# Powered walking trainer with forearm crutches

**Who needs it and why**
- Rehabilitation clinics, for people with paralysed or weak legs who relearn to stand, walk on level floors and sit.
- A worn leg exoskeleton with driven hips and knees, and two forearm crutches. The wearer starts each step from the crutches.
- Many wearers share one machine, so therapists refit it with ordinary hand tools.

**Wearer and fit**
- Up to 100 kg, 1.55 to 1.90 m tall, hips 320 to 380 mm wide.
- Own flat shoes, heels up to 85 mm wide.
- For a middle-sized wearer (hips 330 mm): at most 620 mm across the rigid parts at the hips, so that the arms reach the crutches, and feet at most 200 mm apart between centres.
- At most 30 kg, crutches included.

**Motion and loads**
- Hip: 95° forward, 15° back. Knee: 100° of bend. Both at 100°/s or faster.
- Ankle: 10° toes up, 20° toes down. Toes must not drag in swing.
- Rising from a chair, with help from the arms: 87 N·m at a hip, 110 N·m at a knee, 520 N behind a thigh, 390 N against a shin.

**Power and safety**
- 48 V, 600 W of drive power, and a one-hour session per charge.
- A standard 22 mm emergency stop (panel hole to IEC 60947-5-1) within the therapist's reach.
- The legs must not fold when power fails. A helper must be able to free each joint by hand.

**Setting**
- Indoors and dry. Padding comes off for washing.
- 60 machines a year.
- A premium product: safety and fit come before cost.

## Design

## What rising, stepping and fitting ask for

Rising sets the peak torque: 110 N·m at the knee. Stepping needs less, about 25 N·m at a hip and 50 on a stair. A straight leg held level takes about 84 N·m.

Hip to knee and knee to ankle are each about 0.245 of body height, so 380 to 466 mm. The thigh adjusts from 370 to 490 mm and the shank from 335 to 505.

Belt, tape and pad take 16 mm a side. Hips of 320 to 380 mm therefore need 352 to 412 mm between the side frames, which adjust from 320 to 460.

## Where the drives, feet and brakes go

| Question | Chosen | Alternative | Why it loses |
|---|---|---|---|
| Motor | Below the joint, 1.5:1 belt into a 100:1 reducer | On the joint axis, 100:1 alone | 1.2 N·m × 100 × 0.7 = 84 N·m, short of 110. A higher ratio still stacks a 23 mm deep motor on each side: 597 mm wide instead of 551, which uses up two thirds of the room left for the arms |
| Ankle | Spring and buffer | Third drive | Motor, gear, bearing and brake weigh 1.0 kg. At the end of a 0.93 m leg they add 9 N·m at the hip, and the brief asks for no push-off |
| Leg line | Leans 4° inward | Upright | Shoe centres stand 277 mm apart, over the 200 allowed |
| Brake | On the reducer's input | On the motor | A broken belt would free the leg |

With the lean, and the side frames 360 mm apart for a middle-sized wearer, the shoe's centre lies 209 + 9.5 − 844 × sin 4° − 80 = 80 mm from the middle, so the feet are 160 mm apart.

The lean has a price. With 320 mm hips and 1.90 m legs, the footplates pass only 20 mm apart and the thigh straps an estimated 7. Each hip bracket therefore rocks on an 8 mm pin and can be set up to 4° outward. One degree adds about 40 mm between these feet. Two M10 set screws lock it.

## One drive module, four times

- **Torque:** 0.45 N·m × 150 × 0.7 = 47 N·m rated. The motor could peak at 126 N·m; the drivers hold it to the reducer's 110.
- **Speed:** 3,000 rpm / 150 = 20 rpm, or 120°/s.
- **Belt:** 1.2 N·m on a 22.3 mm pitch radius pulls 54 N, of 160 N allowed.
- **Gear to output:** nine M4 screws grip with 9 × 5.6 kN × 0.15 × 16 mm = 121 N·m, above the peak. Three dowels back them up.
- **Bearing:** one 70 × 100 × 13 mm crossed-roller ring takes tilt and thrust in a single row, which keeps the module flat.
- **Brake:** spring-applied, 1.1 N·m × 100 = 110 N·m at the joint before gear friction. Its release lever lies in a finger well and springs back.
- **Stops:** a hardened 6 mm pin runs in a closed groove in the link plate.

## Carrying the wearer

The knee's 110 N·m bends a 40 × 12 mm thigh bar with an 8.5 mm slot: 35 MPa.

Behind the thigh, 520 N acts 74.5 mm from the arm's root, which makes 39 N·m. Counting only the 10.8 mm beside a countersink in the 9 mm arm, that is 265 MPa. 7075 yields near 500.

At the trunk, 87 N·m as a couple between straps 101 mm apart gives 861 N. The strap runs inward at 40°, so 861 × tan 40° = 722 N also bends the 5 mm side frame inward over 83 mm. On 94 mm of width that is 153 MPa, before the folded lip helps. 5052-H32 yields near 190.

## An ankle that lifts the toes

The heel spring holds the foot toes-up against a urethane buffer with about 3.2 N·m. In stance, 10° of lean presses the 250 N/mm buffer in by 4.2 mm: 1.05 kN × 36 mm = 38 N·m. At the 15° stop it gives 64. Acetal thrust washers of 42 mm take the sideways moment.

## Materials and making at 60 a year

Nothing here repays a mould or a die. Shapes suit cutters, flat sheet and printing.

| Pieces | Material | Process | What it asks of the shape |
|---|---|---|---|
| Link plates, bars, hip brackets, ankle forks, cuff arms | 7075-T6 | Milling | Open pockets, round inner corners |
| Flanges, housings, retainers | 7075-T6 | Turning, drilling | Seats concentric |
| Motor mounts, guides, pelvic arms, rear beam | 6061-T6 | Milling | Pockets open to one side |
| Shafts, ankle pins | Stainless 303 | Turning | Flats on the shafts carry torque |
| Side frames, cuff shells | 5052-H32 | Laser, bending | One thickness |
| Footplates | 7075-T6 | Laser, bending soft, then hardening to T6 | 20 mm inside radius on 4 mm; bent hard, it would need about 6 × 4 = 24 mm |
| Back plate | 6061-T6 | Laser | Flat |
| Covers, control box, lid, heel cups | PA12 | Printing | Inserts for threads |
| Crutch tubes | 6061-T6 | Bending, sawing | Round stock |
| Straps, pads | Webbing, foam | Cutting, sewing | Thigh, shin, ankle, flank and back pads peel off |

Motors, reducers, bearings, brakes, toothed belts, battery, buckles, plugs and switches are bought.

## Power along a moving leg

A 48 V, 313 Wh pack sits in a box on the back, with the stop button on top. Either of the button's two contacts cuts the drives and closes all four brakes.

A 400 mm cable runs from the box's side into each thigh cover, and a 540 mm cable loops on to the shank. A leg draws 6.3 A at rated power through 1 mm² cores behind a 10 A fuse. The knee cable leaves through an elbow plug, clear of the seat.

## Building and refitting

Build the output bearing and reducer on the link plate, then the brake, motor, belt and boards, and close the cover. Add feet, bars, guides and cuffs, from the shank up, and hang each leg on its pivot pin. The hip cables are wired in before the thigh covers close; belts, plugs and crutches come last.

A cover's six screws lie outside the guide, so it comes off with the leg assembled, once the thigh strap is unbuckled. One 5 mm key turns the length, width and splay screws. The belt ends are laid on again by hook-and-loop tape.

## Verdict on the brief

| Target | Verdict |
|---|---|
| Heights, hip widths | Missed for long legs on narrow hips: these need the legs set outward, and so the wedges under the soles. Met for the rest by 370–490, 335–505 and 320–460 mm settings |
| Heel 85 mm | Met: about 2 mm clear of the taped pad on the ankle guard |
| 620 mm width, 200 mm between feet | Met: 551 and 160 mm |
| 30 kg | 24.7 kg estimated; to be weighed |
| Joint ranges | Met: hip 108°/21°, knee 112°, ankle 15°/25° |
| 100°/s | Met at 48 V: 120°/s. Run down to 39 V, the pack leaves 120 × 39/48 = 98°/s, so the low-battery stop must be set to at least 48 × 100/120 = 40 V |
| Toes clear in swing | To be tested |
| Steps started from the crutches | A radio button in each grip; to be tested |
| 87 N·m hip, 110 N·m knee | Drives give 110 N·m, with no margin at the knee; structure to be load-tested |
| 520 N, 390 N | To be tested |
| 48 V, 600 W | Met: four 150 W motors |
| One hour | To be tested; allows a little under 313 W on average, as the low-battery stop leaves some charge |
| Emergency stop | Place met: on top of the box, 1.2 to 1.4 m above the floor. Hole drawn at 22.3 mm, the standard's lower limit, so it must be reamed after printing; function to be tested |
| No folding, hand release | To be tested under load |
| Hand tools | Met for the screws; the wedges' fastening must suit them too |
| Padding comes off for washing | Met: thigh, shin, ankle, flank and back pads are on hook-and-loop tape. Glued ankle pads could only be wiped; their tape's 2 mm leave 4 − 2 = 2 mm beside an 85 mm heel |
| Indoors and dry | Met for dry rooms only: covers and box lid have open 2 mm vents |
| 60 a year | Met by processes without moulds |
| Cost | Not costed |

Trade-offs I accept, once the soles have their wedges:
- The knees alone do not lift a 100 kg wearer. He pushes on the crutches with an estimated 220 N at a 380 mm thigh and 420 N at 455 mm. The push at 466 mm is greater, and must be worked out before release.
- A level, straight leg exceeds the 47 N·m rating, so it is held for seconds only.
- Setting a leg outward tilts its sole by the same angle, so the wearer would stand on its inner edge and could fall. Before release the sole needs a wedge beneath it, changed with each setting and held by a tested fastening. Still to be worked out are a wedge for each setting, up to 91 × tan 4° = 6.4 mm thick at its outer edge, and a fastening that holds it under a 100 kg wearer and comes undone with hand tools. The model still lacks these wedges and their fastening.
- The heel spring bows between seats that turn to each other, so its life needs a cycle test.
- The sole is glued over the heel cup's screws, so changing a cup means a new sole.

design.py (build123d, millimetres) builds the pieces and their assembly, and ends with product, the parts list, where each made piece names the folder of its shop programs. Part 1 of 4:

FILE: design.py
"""Lower-limb rehabilitation exoskeleton with driven hips and knees, and its two forearm crutches."""

import cmath
import math
from collections import defaultdict

from build123d import *


# ---- Skeleton. A leg's pieces have X down the link, Z outward along the joint axes, and Y to the rear on the left leg.
LEFT, RIGHT = 1, -1
SIDES = {LEFT: "left", RIGHT: "right"}
LEAN, SPLAY = 4, 4  # each leg leans inward, and can be set outward by so much
HIP_X = 209
THIGH, THIGH_MIN, THIGH_MAX = 380, 370, 490
SHANK, SHANK_MIN, SHANK_MAX = 420, 335, 505
WIDTH, WIDTH_MIN, WIDTH_MAX = 360, 320, 460
ANKLE_HEIGHT = 85
HIP_RANGE, KNEE_RANGE, ANKLE_RANGE = (-21, 108), (-2, 112), (-25, 15)
POSE = {RIGHT: (6, 16, 10), LEFT: (-6, 4, 10)}  # hip flexion, knee flexion, toes up

# ---- Link plate and cover
LINK_T, LINK_LENGTH = 12, 350
TOP_R, END_R = 62.5, 55
END_X = LINK_LENGTH - TOP_R - END_R
TAPER = math.asin((TOP_R - END_R) / END_X)
COVER_TOP, COVER_EDGE_R, COVER_WALL, COVER_CROWN = LINK_T + 52, 22, 2.5, 2
GASKET_T, GASKET_GAP = 1, 0.7
COVER_SCREWS = [(x, s * y) for x, y in ((38, 54), (178, 49.5), (263, 37)) for s in SIDES]
KEY_X, KEY_Z, KEYS, KEY_PLATE_T = 60, 26, [(-8, 0), (8, 0)], 1
VENT_X, VENT_Z, VENT_PITCH, VENTS = 165, 32, 7.5, 9
SOCKET_X, SOCKET_Z, PORT_WALL = 200, 39, 3.5
SOCKET_D, SOCKET_THREAD, SOCKET_DEPTH, PLUG_NOSE = 15, 8.5, 23, 12  # push-pull size 2B: the solder cups end 23 behind the flange
GLAND_BACK, GLAND_OUT, GLAND_Z = 10, 15, 32
GLAND_D, GLAND_THREAD, GLAND_H, CABLE_D = 12, 6.5, 16, 6.8  # M12 x 1.5 to EN 62444
WELL_R, WELL_W, WELL_Z, WELL_WALL = 48.5, 38, 44.5, 2  # the finger well of the brake's lever
BUS_TIES, KEY_TIES, TIE_Z, TIE_HEIGHT = (30, 95, 160), (92, 124), 36, 3
STOP_R, STOP_D, STOP_DEPTH, HOUSING_TURN = 57.5, 6, 4.5, 60
DOWEL_SEAT = {4: 3.98, 5: 4.98, 6: 5.98, 8: 7.98}

# ---- Reducer stack, from the link's inner face
OUTPUT_Z, RING_Z, RING_TOP, FLEX_Z, SPLINE_Z, CAP_Z, CAP_TOP = -1.5, 4, 17, 20, 30, 37, 41
RING_BORE, RING_D, SEAL_BORE, SEAL_D, SPLINE_D, PILOT_D = 70, 100, 80, 88, 85, 40
HOUSING_FLANGE, RETAINER_TOP, INPUT_BEARING_Z, ROD_Z = 21, 19.5, 15, 12.5
WAVE_Z, WAVE_WEB, FLEX_HUB, FLEX_BOSS, HUB_BORE = 30.5, 3, 3, 40, 24  # hubs of a CSD-25-2A with the big bore
FLEX_PILOT_D, FLEX_DOWEL_HOLE = HUB_BORE - 0.02, 5.05  # the pilot alone centres the flexspline, which is ordered with H7 dowel holes of this size
FLEX_POSITION = 0.02  # the zone that the output flange's pilot and dowel seats keep to
SEAT_6801, SEAT_6800, JOURNAL_6801, JOURNAL_6800 = 21.01, 19.01, 12.01, 10.01  # H7 and k6: a bearing is pressed on its shaft, and then slides into its seat
RING_NIP = 0.3  # the screws still clamp a main bearing that is 0.12 narrow in seats that are 0.1 deep

# ---- Motor, belt and boards
MOTOR_X, STATOR_D, ROTOR_BORE = 120, 85, 52
MOUNT_Z, MOUNT_TOP, CAN_FLANGE, CAN_TOP, STATOR_Z, STATOR_TOP, ROTOR_Z, ROTOR_TOP = 18, 21, 24, 44, 23, 40, 28.5, 34.5
BELT_PITCH, BELT_W, BELT_Z, MOTOR_TEETH, INPUT_TEETH = 5, 9, 50, 28, 42
GROOVE_D, GROOVE_SINK, TOOTH_TIP_R, PITCH_RISE, BELT_BACK_T = 3.05, 0.64, 0.45, 0.57, 1.7  # HTD 5M: at the motor's peak it pulls 54 N of the 160 N allowed
PULLEY_TOP, PULLEY_FLANGE, PULLEY_FOOT, BELL_FOOT, PULLEY_WEB, PULLEY_RIM, PULLEY_HUB = 5, -4.7, -5.5, -6.9, 1.4, 4.1, 3
MOTOR_SHAFT_D, INPUT_SHAFT_D, SHAFT_TOP, INPUT_TOP, FLAT_DEPTH = 10, 12, 54, 56, 1
MOTOR_FLAT_Z, INPUT_FLAT_Z = BELT_Z + PULLEY_FOOT, 44  # the ends of the flats are the shoulders of the motor's pulley and of the brake's hub
BRAKE_D, BRAKE_T, BRAKE_PILOT, BRAKE_HUB_D, BRAKE_HUB_TOP = 56, 14, 25, 20, 49
LEVER_AT, LEVER_Z, LEVER_T, LEVER_W, LEVER_R, LEVER_THROW = 120, 41.5, 2.5, 5, 56, 10
BOARD_T, ENCODER_GAP, CAN_PAD, ENCODER_SCREWS, ENCODER_SIZE, ENCODER_OFFSET = 1.6, 2, 46, [(0, -39), (0, 39)], (28, 90), (8, 2)
DRIVER_X, DRIVER_Z, DRIVER_SIZE = 216, 15, (80, 72)

# ---- Guides and sliding bars
BAR_W, THIGH_BAR_T, SHANK_BAR_T, HEAD_R, BRACKET_W, BRACKET_T = 40, 12, 10, 42, 50, 12
THIGH_GUIDE_FROM, SHANK_GUIDE_FROM, GUIDE_TO, GUIDE_W, GUIDE_T, RAIL_Y = 65, 80, 275, 64, 16, 26
GUIDE_SCREWS = [(x, s * RAIL_Y) for x in (88, 188, 265) for s in SIDES]
GUIDE_DOWELS = [(160, -RAIL_Y), (243, RAIL_Y)]
THIGH_CLAMPS, SHANK_CLAMPS, BAR_TAIL, TICK_DEPTH = [(190, 0), (260, 0)], [(232, 0), (263, 0)], 16, 0.2
CLAMPS = (THIGH_CLAMPS, SHANK_CLAMPS)
PIVOT_X, PIVOT_D, PIVOT_LENGTH, KNUCKLE_H, KNUCKLE_T = -127, 8, 70, 56, 18  # the hip bracket's upper end, inside the pelvic arm
BLEND_X, BLEND_R = -86, 16
PIVOT_Z, SET_SCREW_D, SET_SCREW_TIP, SET_SCREW_LENGTH, SET_SCREW_XS = KNUCKLE_T / 2 - BRACKET_T, 10, 7, 20, (-21, 21)

# ---- Cuffs and straps. A course is a centre line: points, with the bend's radius at each corner.
WEB_T, STRAP_W, CALF_STRAP_W, PAD_T, BELT_T, RIVET_HOLE = 1.5, 50, 38, 10, 4, 4.2
BUCKLE_BAR, LOOP_R, WIDE_WASHER_T, CUFF_ARM_T = 31, 2.25, 1, 9
RIVET_PAIR, KEEPER_W, KEEPER_T = (-9, 9), 13, 2 * LOOP_R - WEB_T
TAPE_T, PAD_TAPE, STRAP_TAPE, BACK_TAPE, LONG_TAPE = 1, (25, 25), (50, 38), (80, 50), (110, 50)  # hook-and-loop tape
TAPE_PAIR = 2 * TAPE_T
ANCHOR_T, ANCHOR_SCREWS, ANCHOR_RIVET_AT = 3, [(-8, 0), (8, 0)], -16
ANCHOR_RIVETS = [(x, ANCHOR_RIVET_AT) for x in RIVET_PAIR]
ANCHOR_Y = -GUIDE_W / 2 - ANCHOR_T - WEB_T / 2
THIGH_CUFF = Pos(160, 0, -9) * Rot(0, -12, 0)
THIGH_FRONT, THIGH_BACK, THIGH_INSIDE, THIGH_BUCKLE = -78, 86, -172, -85
THIGH_SHELL_T, THIGH_SHELL_H, THIGH_SHELL_DROP, THIGH_R, THIGH_WRAP = 3, 76, 20, 76, 35
THIGH_ARM_X, THIGH_SCREW_ZS, THIGH_RIVET_AT = 211, (-71, -88), 11
SHIN_CUFF_X, SHIN_ANCHOR_Z, SHIN_ARM_X, SHIN_SHELL_H, SHIN_BAND_H, CALF_BACK = 106, -8, 139, 94, 24, 64
SHIN_FRONT, SHIN_FLAT, SHIN_R, SHIN_SHELL_T, SHIN_SCREW_ZS, SHIN_BOSS_H = -62, (-80, -106), 48, 2, (-87, -99), 1.5
SHIN_WRAP = 40
SPARE_ANCHOR_SCREWS = [(172, SHIN_ANCHOR_Z), (254, SHIN_ANCHOR_Z)]  # in the shank guide's edge, for a second calf strap
THIGH_EDGE_SCREWS = [(73, -7), (83, -7)]  # at the top of the thigh guide's edge
EDGE_SCREWS = (THIGH_EDGE_SCREWS, SPARE_ANCHOR_SCREWS)

# ---- Ankle and foot
FORK_GAP, FORK_T, FORK_W, FORK_FLOOR, FORK_FOOT, CHEEK_R = 12.1, 26, 102, 32, 51, 24
FORK_SCREWS = [(44, s * y) for y in (10, 26) for s in SIDES]
SPRING_Y, WING_SEAT, WING_SPAN, WING_HOLE, SPRING_SEAT, SPRING_COLLAR, SPRING_WEDGES = 36, -18, 43, 10, 38, 2, (1.4, 0.7)
SPRING_D, SPRING_WIRE, SPRING_COILS, SPRING_FREE = 22, 2.3, 8, 73.5  # in swing the heel spring holds the foot against the toe buffer with 3.2 N m
BUFFER_D, BUFFER_H, ANVIL_H = 20, 32, 22  # in stance the buffer holds the shank up: from 3 degrees on, with 38 N m at 10 and 64 N m at 15
ANKLE_PIN_D, ANKLE_PIN_HEAD, ANKLE_HEAD_R, THRUST_T = 12, 20, 21, 1  # two thrust washers take the sideways moment: 10 MPa at 69 N m
ANKLE_STOP_R, ANKLE_STOP_D, NOSE_W, NOSE_R = 26, 6, 10, 30
GUARD_T, GUARD_TOP, GUARD_SCREW_X = 2, -38, 44
SOLE_T, FOOT_T, FOOT_W, HEEL, TOE, FOOT_BEND = 4, 4, 134, 78, -190, 22
SHOE_X = -80  # the shoe's middle, from the fork's outer face: a heel 96 wide clears the guard
FOOT_STRAPS = {"Instep strap": (-76, 92), "Toe strap": (-135, 72)}  # place along the foot, and height
FOOT_RIVET_Z, FOOT_SLOT_H, FOOT_RIM, RIM_FRONT, FOOT_TAB, BLADE_TOP, BLADE_W = 38, 5, 48, -163, 100, 100, 44
SHOE_HEEL, HEEL_CUP_R, HEEL_CUP_H, HEEL_CUP_SCREWS, ANKLE_PAD = 62, 45, 40, [(-17, 68), (17, 68)], (BLADE_W + 8, 44, 4)

# ---- Pelvis, from the middle between the hips
ARM_IN, ARM_OUT, ARM_FRONT, ARM_BACK, ARM_Z, ARM_TOP, ARM_CAP_T = 201, 245, -32, 150, 97, 159, 8
ARM_X, BEAM_Z = (ARM_IN + ARM_OUT) / 2, (ARM_Z + ARM_TOP) / 2
ARM_CAP_SCREWS = [(238, -24), (208, 36), (ARM_X, 141)]
ARM_POCKET_Y = 41
TONGUE_H, TONGUE_T, TONGUE_END, BEAM_LENGTH, BEAM_WEB, BEAM_CLAMP_XS = 50, 12, 21, 340, 12, (95, 150)
TONGUE_SCREWS = [(ARM_X + a * 13, BEAM_Z + b * 16) for a in SIDES for b in SIDES]
FRAME_T, FRAME_Z, FRAME_TOP, FRAME_BACK, FRAME_FOLD, FRAME_LIP = 5, 100, 300, 124, 40, 36
FRAME_SCREWS, FRAME_FRONT_SCREWS = ([(y, z) for y in ys for z in (110, 142)] for ys in ((36, 114), (-18,)))
FRAME_SHOULDER, FRAME_PEAK = (62, 152), 4
BACK_T, BACK_Y, BACK_TOP = 4, ARM_BACK - BEAM_WEB - 4, 365
BACK_SCREWS = [(x, BEAM_Z + s * 18) for x in (-110, 0, 110) for s in SIDES]
BELT_FRONT, WAIST_BELT, CHEST_BELT, CHEST_BUCKLE_X = -110, (68, 200), (202, 268), 42
WAIST_STRAP_Z, CHEST_STRAP_Z = sum(WAIST_BELT) / 2, sum(CHEST_BELT) / 2
BELT_BACK, BELT_END, WAIST_STRAP_END = BACK_Y - TAPE_PAIR, (WIDTH - WIDTH_MIN) / 2, 38
STRAP_RIVET_AT, STRAP_RIVET_PITCH, BELLY_R = 24, 26, 80
TUCK_ANGLE, TUCK_END, CHEST_TAIL_END = 25, 75, -50  # the straps' spare length

# ---- Control box, seen from behind
BOX_W, BOX_H, BOX_D, BOX_WALL, BOX_R, BOX_Z, LID_D, BOX_BOARD_Z = 260, 200, 62, 2.5, 16, 265, 12, 12
BOX_SCREWS = [(s * 108, y) for s in SIDES for y in (-84, 12)]
LID_SCREWS = [(a * 121, b * 91) for a in SIDES for b in SIDES]
LID_HOLE = 3.9  # wide for M3, as lid and box each shrink by their own amount
BATTERY_SIZE, BATTERY_AT, BATTERY_PAD_T = (190, 70, 62), (-17, 60), 8
POWER_SIZE, POWER_AT, MAIN_SIZE, MAIN_AT = (136, 92), (-32, -40), (56, 64), (72, -28)
LAMPS = [(22, 6 * k - 12) for k in range(5)]  # on the main board: the fault lamp, then the battery gauge
STOP_X, BOX_PORT_Z, BOX_PORT_WALL, PLUG_LENGTH, PLUG_ELBOW, KNEE_PLUG_TURN = 98, 42, 5.5, 40, 21, 25
BATTERY_PAD = (160, 44, BATTERY_PAD_T)
RESISTOR_SIZE, RESISTOR_AT, RESISTOR_FOOT, RESISTOR_HOLES = (60, 30), (70, -79), 2.5, [(-25.5, -9), (25.5, 9)]
RESISTOR_SCREWS = [(RESISTOR_AT[0] + x, RESISTOR_AT[1] + y) for x, y in RESISTOR_HOLES]
LIGHT_PIPES, PIPE_LENGTH = [(MAIN_AT[0] + x, MAIN_AT[1] + y) for x, y in LAMPS], 58

# ---- Crutch, along its tube from the tip
TUBE_D, TUBE_WALL, LEG_TUBE_D, LEG_TUBE_WALL = 22, 1.8, 18, 1.5
COLLAR_Z, GRIP_Z, ELBOW_Z, ELBOW_ANGLE, ELBOW_R, FOREARM = 395, 905, 945, 18, 90, 225
LEG_TUBE_Z, LEG_TUBE_TOP, BUTTON_Z, BUTTON_PITCH, GRIP_BOLT_Z = 12, 570, 530, 25, GRIP_Z - 32
GRIP_Y, GRIP_LENGTH, CUFF_D, CUFF_Y, CUFF_BOLT = -28, 112, 98, -60, -20
CORE_D, CORE_WALL, CORE_BORE, CORE_FROM, CORE_TO, CORE_PINS = 20, 3, 20.25, -16, 92, (-8, 30)  # along the grip
CRUTCH_TIP = {RIGHT: (-562, -490, 7), LEFT: (612, -525, 7.5)}
CRUTCH_POSE = {RIGHT: (17, 16, 0), LEFT: (18, -18.3, 3)}  # lean to the rear, lean along X, holes let out

# ---- Plugs, pin by pin. +48V is the drive rail and +48B the brake rail, each behind two relays of its own; +48L is the logic rail.
BUS_NETS = ("+48V", "GND", "+48L", "+48B", "CANH", "CANL")
PHASE_NETS, HALL_NETS, BRAKE_NETS = ("U", "V", "W"), ("+3V3", "GND", "H1", "H2", "H3"), ("+48B", "BRAKE")
ENCODER_NETS, KEY_NETS = ("+3V3", "GND", "SCK", "MISO", "MOSI", "CS"), ("KEY1", "GND", "KEY2", "GND")
STOP_NETS, DUMP_NETS, THERMISTOR_NETS = ("+12V", "STOP1", "+12V", "STOP2"), ("DUMP", "DUMP_FEED"), ("NTC", "GND")
LINK_NETS = ("+12V", "GND", "CANH", "CANL", "RELAY1", "RELAY2", "RELAY3", "RELAY4", "STOPPED", "SENSE", "CELLS", "NTC")

UP, DOWN = (Align.CENTER, Align.CENTER, Align.MIN), (Align.CENTER, Align.CENTER, Align.MAX)


def polar(r, angle):
    return r * math.cos(math.radians(angle)), r * math.sin(math.radians(angle))


def bolt_circle(d, count, start=0):
    return [polar(d / 2, start + k * 360 / count) for k in range(count)]


def corners(size, at=(0, 0), inset=4):
    return [(at[0] + a * (size[0] / 2 - inset), at[1] + b * (size[1] / 2 - inset)) for a in SIDES for b in SIDES]


# Bolt circles
HOUSING_SCREWS, OUTPUT_SCREWS, OUTPUT_DOWELS = bolt_circle(110, 8), bolt_circle(56, 8, 22.5), bolt_circle(56, 2)
RETAINER_SCREWS, SPLINE_SCREWS, WAVE_SCREWS = bolt_circle(58, 8, 11.25), bolt_circle(75, 12, 15), bolt_circle(30, 4, 45)
FLEX_HOLES = bolt_circle(32, 12, 20)  # three of them are reamed for dowels, which alone bear the reducer's momentary 184 N m
FLEX_DOWELS, FLEX_SCREWS = FLEX_HOLES[::4], [p for k, p in enumerate(FLEX_HOLES) if k % 4]
CAN_SCREWS, BRAKE_SCREWS, MOUNT_SCREWS, MOTOR_VENTS = bolt_circle(97, 4, 45), bolt_circle(48, 3, 60), corners((84, 84), inset=0), bolt_circle(50, 6, 30)


# ---------------------------------------------------------------- Planes, sketches and holes

def above(z):
    return Plane.XY.offset(z)


def facing(normal, *points):
    """A place at each point, with Z along the normal."""
    return [Location(Plane(p, z_dir=normal)) for p in points]


def on_top(z, points):
    return [Pos(x, y, z) for x, y in points]


def from_below(z, points):
    return [Pos(x, y, z) * Rot(180, 0, 0) for x, y in points]


def from_front(y, points):
    return facing((0, -1, 0), *[(x, y, z) for x, z in points])


def from_rear(y, points):
    return facing((0, 1, 0), *[(x, y, z) for x, z in points])


def lifted(places, by):
    return [p * Pos(0, 0, by) for p in places]


def holes(places, d, depth, counterbore=None, countersink=None):
    """Holes into the piece under way, down from each place."""
    with Locations(*places):
        Cylinder(d / 2, depth, align=DOWN, mode=Mode.SUBTRACT)
        if counterbore:
            Cylinder(counterbore[0] / 2, counterbore[1], align=DOWN, mode=Mode.SUBTRACT)
        if countersink:
            Cone(d / 2, countersink / 2, (countersink - d) / 2, align=DOWN, mode=Mode.SUBTRACT)


def half_section(*points):
    """A turned outline through (diameter, z), with a chamfer where a third number stands."""
    spots, outline = [complex(p[0] / 2, p[1]) for p in points], []
    for k, p in enumerate(points):
        near = (spots[k - 1], spots[(k + 1) % len(spots)])
        outline += [spots[k] + (q - spots[k]) / abs(q - spots[k]) * p[2] for q in near] if len(p) > 2 else [spots[k]]
    with BuildSketch(Plane.XZ) as sketch:
        Polygon(*[(q.real, q.imag) for q in outline], align=None)
    return sketch.sketch


def two_circles(r0, r1, apart, z=0):
    """Two circles on X, joined by their tangents."""
    lean = 90 - math.degrees(math.asin((r0 - r1) / apart))
    (ax, ay), (bx, by) = polar(r0, lean), polar(r1, lean)
    with BuildSketch(above(z)) as sketch:
        with BuildLine():
            ThreePointArc((ax, ay), (-r0, 0), (ax, -ay))
            Line((ax, -ay), (apart + bx, -by))
            ThreePointArc((apart + bx, -by), (apart + r1, 0), (apart + bx, by))
            Line((apart + bx, by), (ax, ay))
        make_face()
    return sketch.sketch


def stretches(course):
    """A course as straights and bends: (start, heading, length, turn), with points as complex numbers."""
    spots = [complex(*p[:2]) for p in course]
    at, out = spots[0], []
    for k in range(1, len(spots)):
        heading = (spots[k] - spots[k - 1]) / abs(spots[k] - spots[k - 1])
        turn, radius = (cmath.phase((spots[k + 1] - spots[k]) / heading), course[k][2]) if k < len(spots) - 1 else (0, 0)
        setback = radius * math.tan(abs(turn) / 2)
        start = spots[k] - heading * setback
        if abs(start - at) > 1e-6:
            out.append((at, heading, abs(start - at), 0))
        if turn:
            out.append((start, heading, radius * abs(turn), turn))
            at = spots[k] + heading * cmath.exp(1j * turn) * setback
    return out


def along(stretch, part, aside=0.0):
    """The point at that part of a stretch, so far to its left."""
    start, heading, length, turn = stretch
    swung = cmath.exp(1j * turn * part)
    p = start + heading * ((swung - 1) * length / (1j * turn) if turn else length * part) + 1j * heading * swung * aside
    return p.real, p.imag


def beside(course, by):
    """A course that runs so far to the left of another."""
    spots, out = [complex(*p[:2]) for p in course], []
    ways = [(b - a) / abs(b - a) for a, b in zip(spots, spots[1:])]
    for p, at, before, after in zip(course, spots, ways[:1] + ways, ways + ways[-1:]):
        turn = cmath.phase(after / before)
        at += by * before * (1j - math.tan(turn / 2))
        out.append((at.real, at.imag, *[r - math.copysign(1, turn) * by for r in p[2:]]))
    return out


def ribbon(course, thickness, plane=Plane.XY):
    """The section of a sheet that follows a course."""
    parts, half = stretches(course), thickness / 2
    with BuildSketch(plane) as sketch:
        with BuildLine():
            for aside in (half, -half):
                for s in parts:
                    if s[3]:
                        ThreePointArc(*[along(s, t, aside) for t in (0, 0.5, 1)])
                    else:
                        Line(along(s, 0, aside), along(s, 1, aside))
            Line(along(parts[0], 0, half), along(parts[0], 0, -half))
            Line(along(parts[-1], 1, half), along(parts[-1], 1, -half))
        make_face()
    return sketch.sketch


def panel(x0, x1, y0, y1, r=0, mode=Mode.ADD):
    """A rectangle between these limits in the sketch under way."""
    with Locations(((x0 + x1) / 2, (y0 + y1) / 2)):
        if r:
            RectangleRounded(abs(x1 - x0), abs(y1 - y0), r, mode=mode)
        else:
            Rectangle(abs(x1 - x0), abs(y1 - y0), mode=mode)


def end_corners(part, point, thickness):
    """The two short edges across a sheet at the end of its course."""
    return [e for e in part.edges() if abs(e.length - thickness) < 0.01 and math.dist((e.center().X, e.center().Y), point[:2]) < 0.01]


def cover_wall(x, z, side):
    """A place on the cover's straight wall toward that side of Y, with X down the link."""
    y = (TOP_R - x * math.sin(TAPER)) / math.cos(TAPER)
    return Location(Plane((x, side * y, z), (math.cos(TAPER), -side * math.sin(TAPER), 0), (math.sin(TAPER), side * math.cos(TAPER), 0)))


def tie_bridge(x, side):
    return cover_wall(x, TIE_Z, side) * Pos(0, 0, -COVER_WALL)


def gland_place(side):
    """Where the hip cable enters: just behind the cover's top, tipped outward to pass the pelvic arm."""
    x, y = polar(1, 180 - side * GLAND_BACK)
    flat, out = polar(1, GLAND_OUT)
    return Location(Plane((TOP_R * x, TOP_R * y, GLAND_Z), (side * y, -side * x, 0), (flat * x, flat * y, out)))


def flexed(knee, side, angle):
    """How far the output has turned on its link plate at that flexion."""
    return (-side if knee else side) * angle


def housing_turn(knee, side):
    """Keeps the housing's screws away from the ends of the stop groove."""
    return Rot(0, 0, flexed(knee, side, HOUSING_TURN))


# ---------------------------------------------------------------- Drive module

def make_link(knee, side):
    first, last = sorted(180 + flexed(knee, side, limit) for limit in (KNEE_RANGE if knee else HIP_RANGE))
    with BuildPart() as link:
        extrude(two_circles(TOP_R, END_R, END_X), LINK_T)
        holes([Pos(0, 0, LINK_T)], RING_D, LINK_T - RING_Z, countersink=RING_D + 1)
        holes([Pos(0, 0, RING_Z)], SEAL_D, RING_Z, countersink=SEAL_D + 0.8)
        with BuildSketch(above(LINK_T)):  # lightening pockets
            with Locations((MOTOR_X, 0)):
                SlotOverall(72, 68)
            panel(62, 80, -21, 21, 6)
            for near, far in [(160, 197)] if knee else [(160, 181), (223, 250)]:
                panel(near, far, -20, 20, 6)
            panel(272, 285, -18, 18, 6)
            for s in SIDES:
                panel(96, 144, s * 37, s * 53, 6)
                panel(187, 245, s * 31, s * 49, 6)
        extrude(amount=-9, mode=Mode.SUBTRACT)
        holes([housing_turn(knee, side) * p for p in on_top(LINK_T, HOUSING_SCREWS)], 5, LINK_T)
        holes(on_top(LINK_T, GUIDE_SCREWS + [(MOTOR_X + x, y) for x, y in MOUNT_SCREWS]), 4, LINK_T)
        holes(on_top(LINK_T, GUIDE_DOWELS), DOWEL_SEAT[4], LINK_T)
        holes(on_top(LINK_T, corners(DRIVER_SIZE, (DRIVER_X, 0))), 3, LINK_T)
        holes(on_top(LINK_T, CLAMPS[knee]), 8, LINK_T)
        with BuildSketch():  # the stop pin's groove: too narrow for a finger, and each end is met under the output link's neck
            SlotArc(Edge.make_circle(STOP_R, start_angle=first, end_angle=last), STOP_D + 0.2)
        extrude(amount=STOP_DEPTH, dir=(0, 0, 1), mode=Mode.SUBTRACT)
        holes(from_below(0, COVER_SCREWS), 3.4, LINK_T, counterbore=(6.5, 5))
    return link.part


def make_cover(knee, side):
    rim, well = LINK_T + GASKET_GAP, above(WELL_Z).rotated((0, 0, LEVER_AT))
    ports = [(cover_wall(SOCKET_X, SOCKET_Z, 1), SOCKET_D)] + [(gland_place(LEFT), GLAND_D)] * (not knee)
    with BuildPart() as room:
        extrude(two_circles(TOP_R - COVER_WALL, END_R - COVER_WALL, END_X), COVER_TOP - COVER_CROWN)
        fillet(room.edges().group_by(Axis.Z)[-1], COVER_EDGE_R - COVER_CROWN)
        with BuildSketch(well):
            panel(WELL_R - WELL_WALL, TOP_R, -WELL_W / 2 - WELL_WALL, WELL_W / 2 + WELL_WALL, 3)
        extrude(amount=COVER_TOP, mode=Mode.SUBTRACT)
    with BuildPart() as cover:
        extrude(two_circles(TOP_R, END_R, END_X, rim), COVER_TOP - rim)
        fillet(cover.edges().group_by(Axis.Z)[-1], COVER_EDGE_R)
        add(room.part, mode=Mode.SUBTRACT)
        with Locations(*on_top(rim, COVER_SCREWS)):
            Cylinder(5.5, 10, align=UP)
            Cylinder(4, GASKET_GAP, align=DOWN)
        holes(from_below(LINK_T, COVER_SCREWS), 4, 8)
        with BuildSketch(cover_wall(VENT_X, VENT_Z, -1)):  # vents
            with GridLocations(VENT_PITCH, 0, VENTS, 1):
                SlotOverall(20, 2, rotation=90)
        extrude(amount=4, both=True, mode=Mode.SUBTRACT)
        holes([cover_wall(KEY_X, KEY_Z, -1) * p for p in on_top(1, KEYS)], 6.3, 5)
        with BuildSketch(well):  # the brake's lever lies sunk in a finger well, where nothing knocks it
            panel(WELL_R, TOP_R + 5, -WELL_W / 2, WELL_W / 2, 2)
        extrude(amount=COVER_TOP, mode=Mode.SUBTRACT)
        for port, d in ports:  # flat seats for the socket, the gland and their nuts
            with Locations(port):
                Cylinder(d / 2 + 3.5, PORT_WALL, align=DOWN)
            holes(lifted([port], 4), d + 0.3, 12, counterbore=(d + 5, 4))
            holes(lifted([port], -PORT_WALL), d + 6, 4)
        with Locations(*[tie_bridge(x, -1) for x in KEY_TIES], *[tie_bridge(x, 1) for x in BUS_TIES if not knee]):
            Box(8, 4, TIE_HEIGHT, align=DOWN)
            with Locations((0, 0, 0.2)):
                Box(4, 6, TIE_HEIGHT / 2 + 0.2, align=DOWN, mode=Mode.SUBTRACT)
        if side == RIGHT:
            mirror(about=Plane.XZ, mode=Mode.REPLACE)
    return cover.part


def make_gasket():
    with BuildPart() as gasket:  # keeps the vented cover from rattling
        extrude(two_circles(TOP_R, END_R, END_X), GASKET_T)
        extrude(two_circles(TOP_R - COVER_WALL, END_R - COVER_WALL, END_X), GASKET_T, mode=Mode.SUBTRACT)
    return gasket.part


def make_key_plate():
    with BuildPart() as plate:
        with BuildSketch():
            RectangleRounded(33, 15, 2)
        extrude(amount=KEY_PLATE_T)
        holes(on_top(KEY_PLATE_T, KEYS), 6.3, KEY_PLATE_T)
    return plate.part


def make_output_flange():
    with BuildPart() as flange:
        revolve(half_section((5, 4), (28, 4), (28, OUTPUT_Z - 4), (PILOT_D - 0.02, OUTPUT_Z - 4, 0.5), (PILOT_D - 0.02, OUTPUT_Z), (SEAL_BORE, OUTPUT_Z, 1), (SEAL_BORE, RING_Z),
                             (RING_BORE - 0.01, RING_Z), (RING_BORE - 0.01, RING_TOP - RING_NIP, 0.5), (43.96, RING_TOP - RING_NIP), (43.96, RETAINER_TOP, 0.3), (FLEX_BOSS, RETAINER_TOP), (FLEX_BOSS, FLEX_Z),
                             (FLEX_PILOT_D, FLEX_Z), (FLEX_PILOT_D, FLEX_Z + 2, 0.4),
                             (SEAT_6801, FLEX_Z + 2, 0.4), (SEAT_6801, INPUT_BEARING_Z - 0.5), (16, INPUT_BEARING_Z - 0.5), (16, ROD_Z), (5, ROD_Z)))
        holes(from_below(OUTPUT_Z, OUTPUT_SCREWS), 5, 12.5)
        holes(from_below(OUTPUT_Z, OUTPUT_DOWELS), DOWEL_SEAT[5], 9)
        holes(on_top(RING_TOP - RING_NIP, RETAINER_SCREWS), 3, 7.5)
        holes(on_top(FLEX_Z, FLEX_SCREWS), 4, 12)
        holes(on_top(FLEX_Z, FLEX_DOWELS), DOWEL_SEAT[5], 10)
    return flange.part


def make_retainer():
    with BuildPart() as ring:
        revolve(half_section((44, RING_TOP, 0.5), (78, RING_TOP), (78, RETAINER_TOP), (44, RETAINER_TOP)))
        holes(on_top(RETAINER_TOP, RETAINER_SCREWS), 3.4, 3, countersink=6.72)
    return ring.part


def make_housing():
    with BuildPart() as housing:
        revolve(half_section((RING_D, LINK_T + RING_NIP, 0.5), (119, LINK_T + RING_NIP), (119, HOUSING_FLANGE, 0.3), (RING_D, HOUSING_FLANGE), (RING_D, HOUSING_FLANGE + 1),
                             (91, HOUSING_FLANGE + 1), (91, CAP_TOP, 0.5), (SPLINE_D, CAP_TOP, 0.8), (SPLINE_D, SPLINE_Z),
                             (67, SPLINE_Z), (67, 21), (83, 21), (83, RING_TOP + 1), (93, RING_TOP + 1), (93, RING_TOP), (RING_D, RING_TOP)))
        holes(on_top(HOUSING_FLANGE, HOUSING_SCREWS), 5.5, 10)
        holes(on_top(SPLINE_Z, SPLINE_SCREWS), 3, 9)
    return housing.part


def make_input_cap():
    d = SPLINE_D - 0.03
    with BuildPart() as cap:
        revolve(half_section((SEAT_6801, CAP_Z, 0.4), (d, CAP_Z, 0.3), (d, CAP_Z + 1.2), (83.4, CAP_Z + 1.2), (83.4, CAP_Z + 2.7), (d, CAP_Z + 2.7), (d, CAP_TOP),
                             (BRAKE_PILOT - 0.03, CAP_TOP), (BRAKE_PILOT - 0.03, CAP_Z + 6.5, 0.3), (18, CAP_Z + 6.5), (18, CAP_Z + 5), (SEAT_6801, CAP_Z + 5)))
        holes(on_top(CAP_TOP, SPLINE_SCREWS), 3.4, 4)
        holes(on_top(CAP_TOP, ENCODER_SCREWS), 3, 4)
        holes(from_below(CAP_Z, BRAKE_SCREWS), 3.4, 4, countersink=6.72)
    return cap.part


def make_input_shaft():
    with BuildPart() as shaft:
        revolve(half_section((8, INPUT_BEARING_Z), (JOURNAL_6801, INPUT_BEARING_Z, 0.4), (JOURNAL_6801, FLEX_Z), (14, FLEX_Z), (14, WAVE_Z - 3), (36, WAVE_Z - 3), (36, WAVE_Z),
                             (HUB_BORE - 0.02, WAVE_Z), (HUB_BORE - 0.02, WAVE_Z + WAVE_WEB, 0.3), (14, WAVE_Z + WAVE_WEB),
                             (14, CAP_Z), (JOURNAL_6801, CAP_Z), (JOURNAL_6801, CAP_Z + 5.5), (11.97, CAP_Z + 6), (11.97, INPUT_TOP, 0.4), (8, INPUT_TOP)))
        with BuildSketch(above(INPUT_FLAT_Z)):
            panel(INPUT_SHAFT_D / 2 - FLAT_DEPTH, 7, -5, 5)
        extrude(amount=INPUT_TOP - INPUT_FLAT_Z, mode=Mode.SUBTRACT)
        holes(on_top(WAVE_Z, WAVE_SCREWS), 3, 3)
    return shaft.part


def make_encoder_rod():
    with BuildPart() as rod:
        revolve(half_section((0, 4.5), (5.03, 4.5, 0.4), (5.03, ROD_Z), (7, ROD_Z), (7, INPUT_TOP), (5.05, INPUT_TOP), (5.05, INPUT_TOP - 2), (0, INPUT_TOP - 2)))
    return rod.part


def pulley_radius(teeth):
    return teeth * BELT_PITCH / (2 * math.pi) - PITCH_RISE


def make_pulley(teeth, bore, foot, hub_top):
    """A toothed rim on a web. One flange each; the two pulleys face opposite ways and guide the belt between them. The flat in the bore carries the torque."""
    r = pulley_radius(teeth)
    with BuildPart() as pulley:
        with BuildSketch(above(foot)) as rim:
            Circle(r)
            with PolarLocations(r - GROOVE_SINK, teeth):
                Circle(GROOVE_D / 2, mode=Mode.SUBTRACT)
            fillet([v for v in rim.vertices() if abs(math.hypot(v.X, v.Y) - r) < 0.001], TOOTH_TIP_R)
        extrude(amount=PULLEY_TOP - foot)
        with Locations((0, 0, foot)):
            Cylinder(r + 2, PULLEY_FLANGE - foot, align=UP)
        holes([Pos(0, 0, PULLEY_TOP)], round(2 * (r - PULLEY_RIM), 1), PULLEY_TOP - foot - PULLEY_WEB)
        with Locations((0, 0, foot)):
            Cylinder(bore / 2 + PULLEY_HUB, hub_top - foot, align=UP)
        with BuildSketch(above(foot)):
            Circle(bore / 2 + 0.01)
            panel(bore / 2 - FLAT_DEPTH + 0.02, bore, -bore, bore, mode=Mode.SUBTRACT)
        extrude(amount=PULLEY_TOP - foot, mode=Mode.SUBTRACT)
    return pulley.part


def make_motor_pulley():
    return make_pulley(MOTOR_TEETH, MOTOR_SHAFT_D, PULLEY_FOOT, SHAFT_TOP - BELT_Z)


def make_input_pulley():
    """A bell that runs round the brake."""
    return make_pulley(INPUT_TEETH, INPUT_SHAFT_D, BELL_FOOT, BELT_Z - BRAKE_HUB_TOP)


def make_motor_mount():
    with BuildPart() as mount:
        with BuildSketch(above(MOUNT_Z)):
            RectangleRounded(102, 96, 4)
            for s in SIDES:
                panel(s * 45, s * 65, -29, 29, 6, Mode.SUBTRACT)
        extrude(amount=MOUNT_TOP - MOUNT_Z)
        with BuildSketch(above(LINK_T)):
            for a, b in corners((2, 2), inset=0):
                panel(a * 28, a * 51, b * 29, b * 48, 4)
        extrude(amount=MOUNT_Z - LINK_T)
        with Locations((0, 0, MOUNT_TOP)):
            Cylinder(STATOR_D / 2 - 0.05, 1.5, align=UP)
            Cylinder(40, 1.5, align=UP, mode=Mode.SUBTRACT)
            Cylinder(12, 5, align=UP)
        holes([Pos(0, 0, MOUNT_TOP + 5)], SEAT_6800, 5, countersink=19.6)
        holes([Pos(0, 0, MOUNT_TOP)], 16, 3)
        with BuildSketch(above(LINK_T)):
            with Locations(*MOUNT_SCREWS):
                SlotCenterToCenter(3, 4.5)
        extrude(amount=10, mode=Mode.SUBTRACT)
        holes(on_top(MOUNT_TOP, CAN_SCREWS), 3, 9)
        holes(on_top(MOUNT_TOP, MOTOR_VENTS), 18, MOUNT_TOP - MOUNT_Z)
    return mount.part


def make_motor_can():
    with BuildPart() as can:
        revolve(half_section((STATOR_D, MOUNT_TOP, 0.4), (104, MOUNT_TOP), (104, CAN_FLANGE), (90, CAN_FLANGE), (90, CAN_TOP), (16, CAN_TOP), (16, CAP_Z + 5.5), (SEAT_6800, CAP_Z + 5.5),
                             (SEAT_6800, CAP_Z, 0.3), (24, CAP_Z), (24, CAP_TOP), (81, CAP_TOP), (81, STATOR_TOP), (STATOR_D, STATOR_TOP)))
        with Locations(*on_top(CAN_TOP, ENCODER_SCREWS)):
            Cylinder(4, CAN_PAD - CAN_TOP, align=UP)
        with BuildSketch(above(MOUNT_TOP)):  # way out for the leads
            panel(38, 60, -11, 11)
        extrude(amount=10, mode=Mode.SUBTRACT)
        holes(on_top(CAN_FLANGE, CAN_SCREWS), 3.4, 3)
        holes(on_top(CAN_PAD, ENCODER_SCREWS), 3, CAN_PAD - CAP_TOP)
        holes(on_top(CAN_TOP, MOTOR_VENTS), 16, CAN_TOP - CAP_TOP)
    return can.part


def make_rotor_shaft():
    with BuildPart() as shaft:
        revolve(half_section((0, MOUNT_TOP - 1), (JOURNAL_6800, MOUNT_TOP - 1, 0.3), (JOURNAL_6800, MOUNT_TOP + 5), (12.5, MOUNT_TOP + 5), (12.5, ROTOR_Z - 1), (54, ROTOR_Z - 1), (54, ROTOR_Z),
                             (ROTOR_BORE - 0.06, ROTOR_Z), (ROTOR_BORE - 0.06, ROTOR_TOP - 1, 0.4), (12.5, ROTOR_TOP - 1), (12.5, CAP_Z), (JOURNAL_6800, CAP_Z), (JOURNAL_6800, CAP_Z + 5.5), (9.97, CAP_Z + 6),
                             (9.97, SHAFT_TOP, 0.4), (5.05, SHAFT_TOP), (5.05, SHAFT_TOP - 2), (0, SHAFT_TOP - 2)))
        with BuildSketch(above(MOTOR_FLAT_Z)):
            panel(MOTOR_SHAFT_D / 2 - FLAT_DEPTH, 6, -5, 5)
        extrude(amount=10, mode=Mode.SUBTRACT)
        holes(on_top(ROTOR_TOP, bolt_circle(33, 6)), 12, 7)
    return shaft.part


def make_board(size, screws=None, offset=(0, 0)):
    with BuildPart() as board:
        with BuildSketch():
            with Locations(offset):
                RectangleRounded(*size, 2)
        extrude(amount=BOARD_T)
        holes(on_top(BOARD_T, screws or corners(size)), 3.2, BOARD_T)
    return board.part


# ---------------------------------------------------------------- Bars and guides

def output_link(neck, length):
    """A round head for the output flange, and a neck that rises along -X."""
    with BuildSketch() as sketch:
        Circle(HEAD_R)
        panel(-length, 0, -neck / 2, neck / 2, 3)
        fillet([v for v in sketch.vertices() if abs(math.hypot(v.X, v.Y) - HEAD_R) < 0.01 and v.X < 0], 8)
    return sketch.sketch


def output_holes(thickness):
    holes([Pos(0, 0, 0)], PILOT_D, thickness, countersink=PILOT_D + 1)
    holes(on_top(0, OUTPUT_DOWELS), 5.02, thickness)
    holes([Pos(-STOP_R, 0, 0)], DOWEL_SEAT[STOP_D], thickness)
    holes(from_below(-thickness, OUTPUT_SCREWS), 5.5, thickness, counterbore=(9.5, 5.5))


def clamp_slot(clamps, shortest, longest):
    """The slot for the two clamp screws; its ends stop the length setting."""
    with BuildSketch() as sketch:
        top, bottom = clamps[0][0] - longest, clamps[1][0] - shortest
        with Locations(((top + bottom) / 2, 0)):
            SlotOverall(bottom - top + 8, 8.5)
    return sketch.sketch


def scale_marks(shortest, longest):
    """A tick for each 5 mm of length, read at the guide's lower end."""
    return [GUIDE_TO - length for length in range(shortest, longest + 1, 5)]


def ticks(marks, z):
    with BuildSketch(Plane.XZ) as sketch:
        with Locations(*[(x, z) for x in marks]):
            RegularPolygon(TICK_DEPTH, 4)
    return sketch.sketch


def make_hip_bracket():
    with BuildPart() as bracket:
        extrude(output_link(BRACKET_W, KNUCKLE_H / 2 - PIVOT_X), -BRACKET_T)
        with BuildSketch():  # the knuckle rocks on a pin between two set screws
            panel(PIVOT_X - KNUCKLE_H / 2, BLEND_X + 3, -BRACKET_W / 2, BRACKET_W / 2, 3)
        extrude(amount=KNUCKLE_T - BRACKET_T)
        with BuildSketch(Plane.XZ):  # the neck sweeps out into the knuckle just under the pelvic arm
            panel(BLEND_X - BLEND_R, 0, 0, 3 * BLEND_R, BLEND_R)
        extrude(amount=BRACKET_W, both=True, mode=Mode.SUBTRACT)
        output_holes(BRACKET_T)
        holes(from_front(-BRACKET_W / 2, [(PIVOT_X, PIVOT_Z)]), PIVOT_D + 0.03, BRACKET_W)
    return bracket.part


def make_thigh_bar():
    with BuildPart() as bar:
        extrude(output_link(BAR_W, THIGH_MAX - THIGH_CLAMPS[0][0] + BAR_TAIL), -THIGH_BAR_T)
        output_holes(THIGH_BAR_T)
        extrude(clamp_slot(THIGH_CLAMPS, THIGH_MIN, THIGH_MAX), -THIGH_BAR_T, mode=Mode.SUBTRACT)
        extrude(ticks(scale_marks(THIGH_MIN, THIGH_MAX), -THIGH_BAR_T), BAR_W, both=True, mode=Mode.SUBTRACT)
    return bar.part


def spring_seats(x, z):
    """The buffer's seat before the ankle, and the spring's behind it."""
    return facing((-x, 0, 0), (x, -SPRING_Y, z), (x, SPRING_Y, z))

def make_shank_bar():
    root, tip, span = WING_SEAT - 24, WING_SEAT - 9, WING_SPAN
    with BuildPart() as bar:
        with BuildSketch() as outline:  # solid down to the pin, with wings for the spring and the buffer, and a nose between the stop pins
            panel(SHANK_CLAMPS[0][0] - SHANK_MAX - BAR_TAIL, tip, -BAR_W / 2, BAR_W / 2, 3)
            panel(WING_SEAT, 0, -BAR_W / 2, BAR_W / 2)
            Polygon((root, -BAR_W / 2), (tip, -span), (WING_SEAT, -span), (WING_SEAT, span), (tip, span), (root, BAR_W / 2), align=None)
            fillet([v for v in outline.vertices() if abs(v.X - root) < 0.01], 20)
            fillet([v for v in outline.vertices() if abs(v.X - tip) < 0.01], 4)
            Circle(ANKLE_HEAD_R)
            panel(0, NOSE_R, -NOSE_W / 2, NOSE_W / 2, 2)
            fillet([v for v in outline.vertices() if abs(math.hypot(v.X, v.Y) - ANKLE_HEAD_R) < 0.01], 2.2)
            fillet([v for v in outline.vertices() if abs(v.X - WING_SEAT) < 0.01 and abs(v.Y) < SPRING_Y], 2.2)
        extrude(amount=-SHANK_BAR_T)
        extrude(clamp_slot(SHANK_CLAMPS, SHANK_MIN, SHANK_MAX), -SHANK_BAR_T, mode=Mode.SUBTRACT)
        extrude(ticks(scale_marks(SHANK_MIN, SHANK_MAX), -SHANK_BAR_T), BAR_W, both=True, mode=Mode.SUBTRACT)
        holes([Pos(0, 0, 0)], ANKLE_PIN_D + 2, SHANK_BAR_T, countersink=ANKLE_PIN_D + 2.6)
        holes(seats := spring_seats(WING_SEAT, -SHANK_BAR_T / 2), DOWEL_SEAT[5], WING_HOLE)
        with Locations(*lifted(seats, -WING_HOLE)):  # the drill's point
            Cone(0, 2.4, 1.5, align=DOWN, mode=Mode.SUBTRACT)
    return bar.part


def cuff_place(knee):
    return Pos(SHIN_CUFF_X, 0, SHIN_ANCHOR_Z) if knee else THIGH_CUFF


def guide_threads(knee):
    """The front and rear edges are tapped alike, so one guide serves both legs."""
    places = []
    for edge, y in ((from_front, -GUIDE_W / 2), (from_rear, GUIDE_W / 2)):
        places += [cuff_place(knee) * p for p in edge(y, ANCHOR_SCREWS)] + edge(y, EDGE_SCREWS[knee])
    return places


def make_guide(knee):
    top = SHANK_GUIDE_FROM if knee else THIGH_GUIDE_FROM
    with BuildPart() as guide:
        with BuildSketch():
            panel(top, GUIDE_TO, -GUIDE_W / 2, GUIDE_W / 2, 5)
            panel(top + 16, 172, -16, 16, 8, Mode.SUBTRACT)
            panel(184 if knee else 206, 244, -16, 16, 8, Mode.SUBTRACT)
        extrude(amount=-GUIDE_T)
        with BuildSketch():
            panel(top, GUIDE_TO, -BAR_W / 2 - 0.05, BAR_W / 2 + 0.05)
        extrude(amount=-(SHANK_BAR_T if knee else THIGH_BAR_T) - 0.2, mode=Mode.SUBTRACT)
        holes(on_top(0, CLAMPS[knee]), 17, GUIDE_T)
        holes(on_top(0, GUIDE_DOWELS), 4.02, GUIDE_T)
        holes(from_below(-GUIDE_T, GUIDE_SCREWS), 4.5, GUIDE_T, counterbore=(8, 5))
        holes(guide_threads(knee), 3, 8)
        holes(on_top(0, [(SHIN_ARM_X if knee else THIGH_ARM_X, s * RAIL_Y) for s in SIDES]), 5, GUIDE_T)
    return guide.part


# ---------------------------------------------------------------- Cuffs. A band's course lies in XY, and its width runs along Z.

def make_strap_anchor():
    with BuildPart() as anchor:
        with BuildSketch():
            panel(-CALF_STRAP_W / 2, CALF_STRAP_W / 2, -22.5, 4.5, 3)
        extrude(amount=ANCHOR_T)
        holes(on_top(ANCHOR_T, ANCHOR_SCREWS), 3.4, ANCHOR_T)
        holes(on_top(ANCHOR_T, ANCHOR_RIVETS), RIVET_HOLE, ANCHOR_T)
    return anchor.part


def make_strap_keeper():
    """Lies in the fold at a strap's end, and takes its pull across the width."""
    with BuildPart() as keeper:
        with BuildSketch():
            RectangleRounded(CALF_STRAP_W, KEEPER_W, 2)
        extrude(amount=KEEPER_T)
        holes(on_top(KEEPER_T, [(x, 0) for x in RIVET_PAIR]), RIVET_HOLE, KEEPER_T)
    return keeper.part


def make_band(course, width, thickness=WEB_T, rivets=()):
    """Webbing or padding, punched at its rivets."""
    with BuildPart() as band:
        extrude(ribbon(course, thickness), width / 2, both=True)
        if rivets:
            holes(lifted(rivets, thickness), RIVET_HOLE, 2 * thickness)
    return band.part


def buckle_loop(middle, inward, outward, spare=20):
    """The end of a course that runs behind a buckle, round its bar and back."""
    turn, out = complex(*middle) - complex(*inward) * (BUCKLE_BAR - LOOP_R), complex(*outward) * 2 * LOOP_R
    tail = turn + out - complex(*inward) * spare
    return [(turn.real, turn.imag, LOOP_R), ((turn + out).real, (turn + out).imag, LOOP_R), (tail.real, tail.imag)]


def keeper_loop(rivets, onward, outward):
    """The start of a course that is folded back over a keeper at its rivets."""
    at, way, out = complex(*rivets), complex(*onward), complex(*outward) * 2 * LOOP_R
    tail, turn = at + out + way * (KEEPER_W + 1) / 2, at - way * (KEEPER_W / 2 + LOOP_R)
    return [(tail.real, tail.imag), ((turn + out).real, (turn + out).imag, LOOP_R), (turn.real, turn.imag, LOOP_R)]


def both_plies(places):
    return places + lifted(places, 2 * LOOP_R)


def anchor_loop(z=0, way=-1):
    return keeper_loop((-way * ANCHOR_Y, z + ANCHOR_RIVET_AT), (0, -1), (way, 0))


def anchor_rivets(z=0, way=-1):
    return both_plies(facing((way, 0, 0), *[(-way * ANCHOR_Y, z + at, h) for h, at in ANCHOR_RIVETS]))


def thigh_wing(inset):
    """The start of a course behind the thigh, from its outer edge to the flat."""
    r = 40 - inset
    setback = r * math.tan(math.radians(THIGH_WRAP / 2))
    dz, dy = polar(setback + 4, THIGH_WRAP)
    return [(THIGH_BACK - inset - dy, -62 + setback + dz), (THIGH_BACK - inset, -62 + setback, r)]


def thigh_lip(at, out=0.0):
    """A point so far along the thigh shell's inner lip, and so far outside its middle."""
    p = complex(THIGH_BACK - THIGH_R, THIGH_INSIDE + THIGH_R) + complex(THIGH_R + out, -at) * complex(*polar(1, -THIGH_WRAP))
    return p.real, p.imag


def thigh_rivets(out, drop=0):
    return facing((*polar(1, -THIGH_WRAP), 0), *[(*thigh_lip(THIGH_RIVET_AT, out), x - drop) for x in RIVET_PAIR])


def inner_thigh_course():
    """From the shell's lip round the inside of the thigh, through the buckle, and back as a tail."""
    out, back = (THIGH_SHELL_T + WEB_T) / 2, 2 * LOOP_R
    corner, z = thigh_lip((THIGH_R + out) * math.tan(math.radians(45 - THIGH_WRAP / 2)), out), THIGH_INSIDE - out
    start = keeper_loop(thigh_lip(THIGH_RIVET_AT, out), polar(1, -90 - THIGH_WRAP), polar(1, -THIGH_WRAP))
    return [*start, (*corner, 30), (THIGH_FRONT, z, 46), *buckle_loop((THIGH_FRONT, THIGH_BUCKLE), (0, 1), (-1, 0))[:2], (THIGH_FRONT - back, z - back, 46 + back), (-20, z - back)]


def shin_course(inset, wrap, lip):
    """Round the shin: a flat, an arc of wrap degrees to each side, and a lip."""
    r = SHIN_R - inset
    setback = r * math.tan(math.radians(wrap / 2))
    dz, dy = polar(setback + lip, wrap)
    y, a, b = SHIN_FRONT + inset, SHIN_FLAT[0] + setback, SHIN_FLAT[1] - setback
    return [(y + dy, a + dz), (y, a, r), (y, b, r), (y + dy, b - dz)]


CALF_INSIDE = SHIN_FLAT[1] - SHIN_R - (SHIN_SHELL_T + WEB_T) / 2
THIGH_SHELL = [*thigh_wing(0), (*thigh_lip(-THIGH_R * math.tan(math.radians(THIGH_WRAP / 2))), THIGH_R), thigh_lip(20)]
SHIN_SHELL, SHIN_BAND = shin_course(0, SHIN_WRAP, 5), shin_course(-SHIN_SHELL_T, SHIN_WRAP, 8)
ARM_ROOT = -GUIDE_T - CUFF_ARM_T / 2
ARM_SCREWS = from_front(-GUIDE_T - CUFF_ARM_T, [(s * RAIL_Y, 0) for s in SIDES])


def calf_course():
    """From the guide's front edge round the shin to the calf, where the calf flap closes over it."""
    front = shin_course(-(SHIN_SHELL_T + WEB_T) / 2, 52, 0)[1]
    rise = front[1] + (ANCHOR_Y - front[0]) / math.tan(math.radians(52))
    return [*anchor_loop(SHIN_ANCHOR_Z), (ANCHOR_Y, rise, 3), front, (front[0], CALF_INSIDE, front[2]), *calf_lap(0)[1::-1]]


def calf_lap(out):
    """Where the flap lies over the calf strap, so far outside the strap's middle."""
    return [(CALF_BACK + out, -70), (CALF_BACK + out, CALF_INSIDE - out, 58 + out), (-10, CALF_INSIDE - out)]


def make_thigh_shell(side):
    local = (THIGH_CUFF * Location(Plane.YZ) * Pos(0, 0, THIGH_SHELL_DROP)).inverse()
    with BuildPart() as shell:
        extrude(ribbon(THIGH_SHELL, THIGH_SHELL_T), THIGH_SHELL_H / 2, both=True)
        fillet(end_corners(shell, THIGH_SHELL[0], THIGH_SHELL_T) + end_corners(shell, THIGH_SHELL[-1], THIGH_SHELL_T), 3.5)
        holes([local * p for p in from_rear(THIGH_BACK + 2, [(THIGH_ARM_X, z) for z in THIGH_SCREW_ZS])], 4.5, 4)
        holes(thigh_rivets(2, drop=THIGH_SHELL_DROP), RIVET_HOLE, 4)
        if side == RIGHT:
            mirror(about=Plane.XY, mode=Mode.REPLACE)
    return shell.part


def make_thigh_arm():
    """Reaches from the guide behind the thigh, and lifts the wearer there with up to 520 N."""
    back = THIGH_BACK + (THIGH_SHELL_T + CUFF_ARM_T) / 2
    with BuildPart() as arm:
        extrude(ribbon([(-GUIDE_W / 2 - 1, ARM_ROOT), (back, ARM_ROOT, 14), (back, -100)], CUFF_ARM_T), 11, both=True)
        holes(ARM_SCREWS, 5.5, CUFF_ARM_T, countersink=11.2)
        holes(thigh_screws(THIGH_SHELL_T / 2 + CUFF_ARM_T), 4, CUFF_ARM_T)
    return arm.part


def thigh_screws(out):
    return facing((math.copysign(1, out), 0, 0), *[(THIGH_BACK + out, z, 0) for z in THIGH_SCREW_ZS])


def make_shin_plate(course, height):
    """The shell behind the pad, and the bright band that backs it."""
    with BuildPart() as plate:
        extrude(ribbon(course, SHIN_SHELL_T), height / 2, both=True)
        fillet(end_corners(plate, course[0], SHIN_SHELL_T) + end_corners(plate, course[-1], SHIN_SHELL_T), 4)
        holes(facing((1, 0, 0), *[(SHIN_FRONT + 2, z, 0) for z in SHIN_SCREW_ZS]), 4.5, 6)
        if height == SHIN_BAND_H:  # a slot near each end
            for lip in (stretches(course)[0], stretches(course)[-1]):
                with Locations(Pos(*along(lip, 0.5)) * Rot(0, 0, math.degrees(cmath.phase(lip[1])))):
                    Box(2.5, 2 * SHIN_SHELL_T, height - 7, mode=Mode.SUBTRACT)
    return plate.part


def make_shin_arm():
    """Reaches from the guide round the front of the shin, and forks toward its root."""
    front = SHIN_FRONT - (3 * SHIN_SHELL_T + CUFF_ARM_T) / 2
    with BuildPart() as arm:
        extrude(ribbon([(GUIDE_W / 2 + 1, ARM_ROOT), (front, ARM_ROOT, 14), (front, SHIN_FLAT[1] + 1)], CUFF_ARM_T), 13, both=True)
        with BuildSketch():  # the raised end that takes the screws
            panel(front - CUFF_ARM_T / 2 - SHIN_BOSS_H, front, SHIN_FLAT[1] + 1, SHIN_FLAT[0] - 1)
        extrude(amount=13, both=True)
        with BuildSketch(Plane.YZ.offset(front - 5 - SHIN_BOSS_H)) as cut:
            for s in SIDES:
                Polygon(*[(-26, s * 13), (-58, s * 5.5), (-110, s * 5.5), (-110, s * 15), (-26, s * 15)][::-s], align=None)
            fillet([v for v in cut.vertices() if abs(v.X + 58) < 0.01], 40)
            with Locations(Pos(-32, 0) * Rot(0, 0, 180)):
                add(two_circles(5.5, 2.2, 14))
        extrude(amount=25, mode=Mode.SUBTRACT)
        holes(ARM_SCREWS, 5.5, CUFF_ARM_T, countersink=11.2)
        holes(facing((-1, 0, 0), *[(front - CUFF_ARM_T / 2 - SHIN_BOSS_H, z, 0) for z in SHIN_SCREW_ZS]), 4, CUFF_ARM_T + SHIN_BOSS_H)
    return arm.part


# ---------------------------------------------------------------- Ankle and foot

NOSE_LAP = math.degrees(math.asin((NOSE_W + ANKLE_STOP_D) / 2 / ANKLE_STOP_R))
ANKLE_STOPS = [polar(ANKLE_STOP_R, limit + math.copysign(NOSE_LAP, limit)) for limit in ANKLE_RANGE]


def guard_screws(out=0):
    return from_front(-FORK_W / 2 - out, [(GUARD_SCREW_X, 0)]) + from_rear(FORK_W / 2 + out, [(GUARD_SCREW_X, 0)])


def make_ankle_fork():
    with BuildPart() as fork:
        with BuildSketch():
            Circle(CHEEK_R)
            panel(0, SPRING_SEAT, -CHEEK_R, CHEEK_R)
            panel(SPRING_SEAT, FORK_FOOT, -FORK_W / 2, FORK_W / 2, 2)
            for s in SIDES:  # the round corners lie in the cheeks, clear of the seats
                panel(SPRING_SEAT - 11, SPRING_SEAT, s * (CHEEK_R - 4.2), s * SPRING_Y, 5.2, Mode.SUBTRACT)
        extrude(amount=FORK_T / 2, both=True)
        with BuildSketch():
            panel(-CHEEK_R, FORK_FLOOR, -CHEEK_R, CHEEK_R)
        extrude(amount=FORK_GAP / 2, both=True, mode=Mode.SUBTRACT)
        holes(from_below(-FORK_T / 2, [(0, 0)]) + on_top(FORK_T / 2, [(0, 0)]), ANKLE_PIN_D, FORK_T / 2, countersink=ANKLE_PIN_D + 0.4)
        holes(on_top(FORK_T / 2, ANKLE_STOPS), DOWEL_SEAT[ANKLE_STOP_D], FORK_T)
        holes(on_top(FORK_T / 2, FORK_SCREWS), 6, FORK_T)
        holes(spring_seats(SPRING_SEAT, 0), DOWEL_SEAT[5], FORK_FOOT - SPRING_SEAT)
        holes(guard_screws(), 3, 9)
    return fork.part


def make_ankle_guard():
    """A smooth wall between the wearer's ankle and the spring and buffer. The footplate's flange closes it on the outside."""
    with BuildPart() as guard:
        with BuildSketch(above(-FORK_T / 2 - GUARD_T)) as wall:
            panel(GUARD_TOP, FORK_FOOT, -FORK_W / 2 - GUARD_T, FORK_W / 2 + GUARD_T)
            fillet(wall.vertices().group_by(Axis.X)[0], 14)
        extrude(amount=GUARD_T)
        with BuildSketch(above(-FORK_T / 2)):
            for s in SIDES:
                panel(ANKLE_HEIGHT - FOOT_TAB, FORK_FOOT, s * (FORK_W / 2 + 0.1), s * (FORK_W / 2 + GUARD_T))
        extrude(amount=FORK_T - 0.5)
        fillet(guard.edges().group_by(Axis.Z)[0], 1.2)
        holes([Pos(0, 0, -FORK_T / 2)], ANKLE_PIN_HEAD + 1, GUARD_T)
        holes(guard_screws(GUARD_T), 3.4, GUARD_T)
    return guard.part


def make_thrust_washer():
    return make_ring(ANKLE_PIN_D + 0.4, 2 * ANKLE_HEAD_R, THRUST_T)


def make_ankle_pin():
    """Its head, and a screw through the footplate's flange, tie the fork's cheeks together."""
    d, end = ANKLE_PIN_D - 0.03, FORK_T / 2
    with BuildPart() as pin:
        revolve(half_section((0, -end - GUARD_T), (ANKLE_PIN_HEAD, -end - GUARD_T, 0.5), (ANKLE_PIN_HEAD, -end), (d, -end), (d, end, 0.5), (0, end)))
        holes([Pos(0, 0, end)], 6, 17)
    return pin.part


def make_spring_spigot():
    with BuildPart() as spigot:
        revolve(half_section((0, -9), (5, -9, 0.5), (5, 0), (SPRING_D, 0), (SPRING_D, SPRING_COLLAR), (16, SPRING_COLLAR), (13, SPRING_COLLAR + 4), (0, SPRING_COLLAR + 4)))
    return spigot.part


def make_buffer_anvil():
    with BuildPart() as anvil:
        revolve(half_section((0, -9), (5, -9, 0.5), (5, 0), (BUFFER_D + 2, 0), (BUFFER_D + 2, ANVIL_H, 0.5), (0, ANVIL_H)))
    return anvil.part
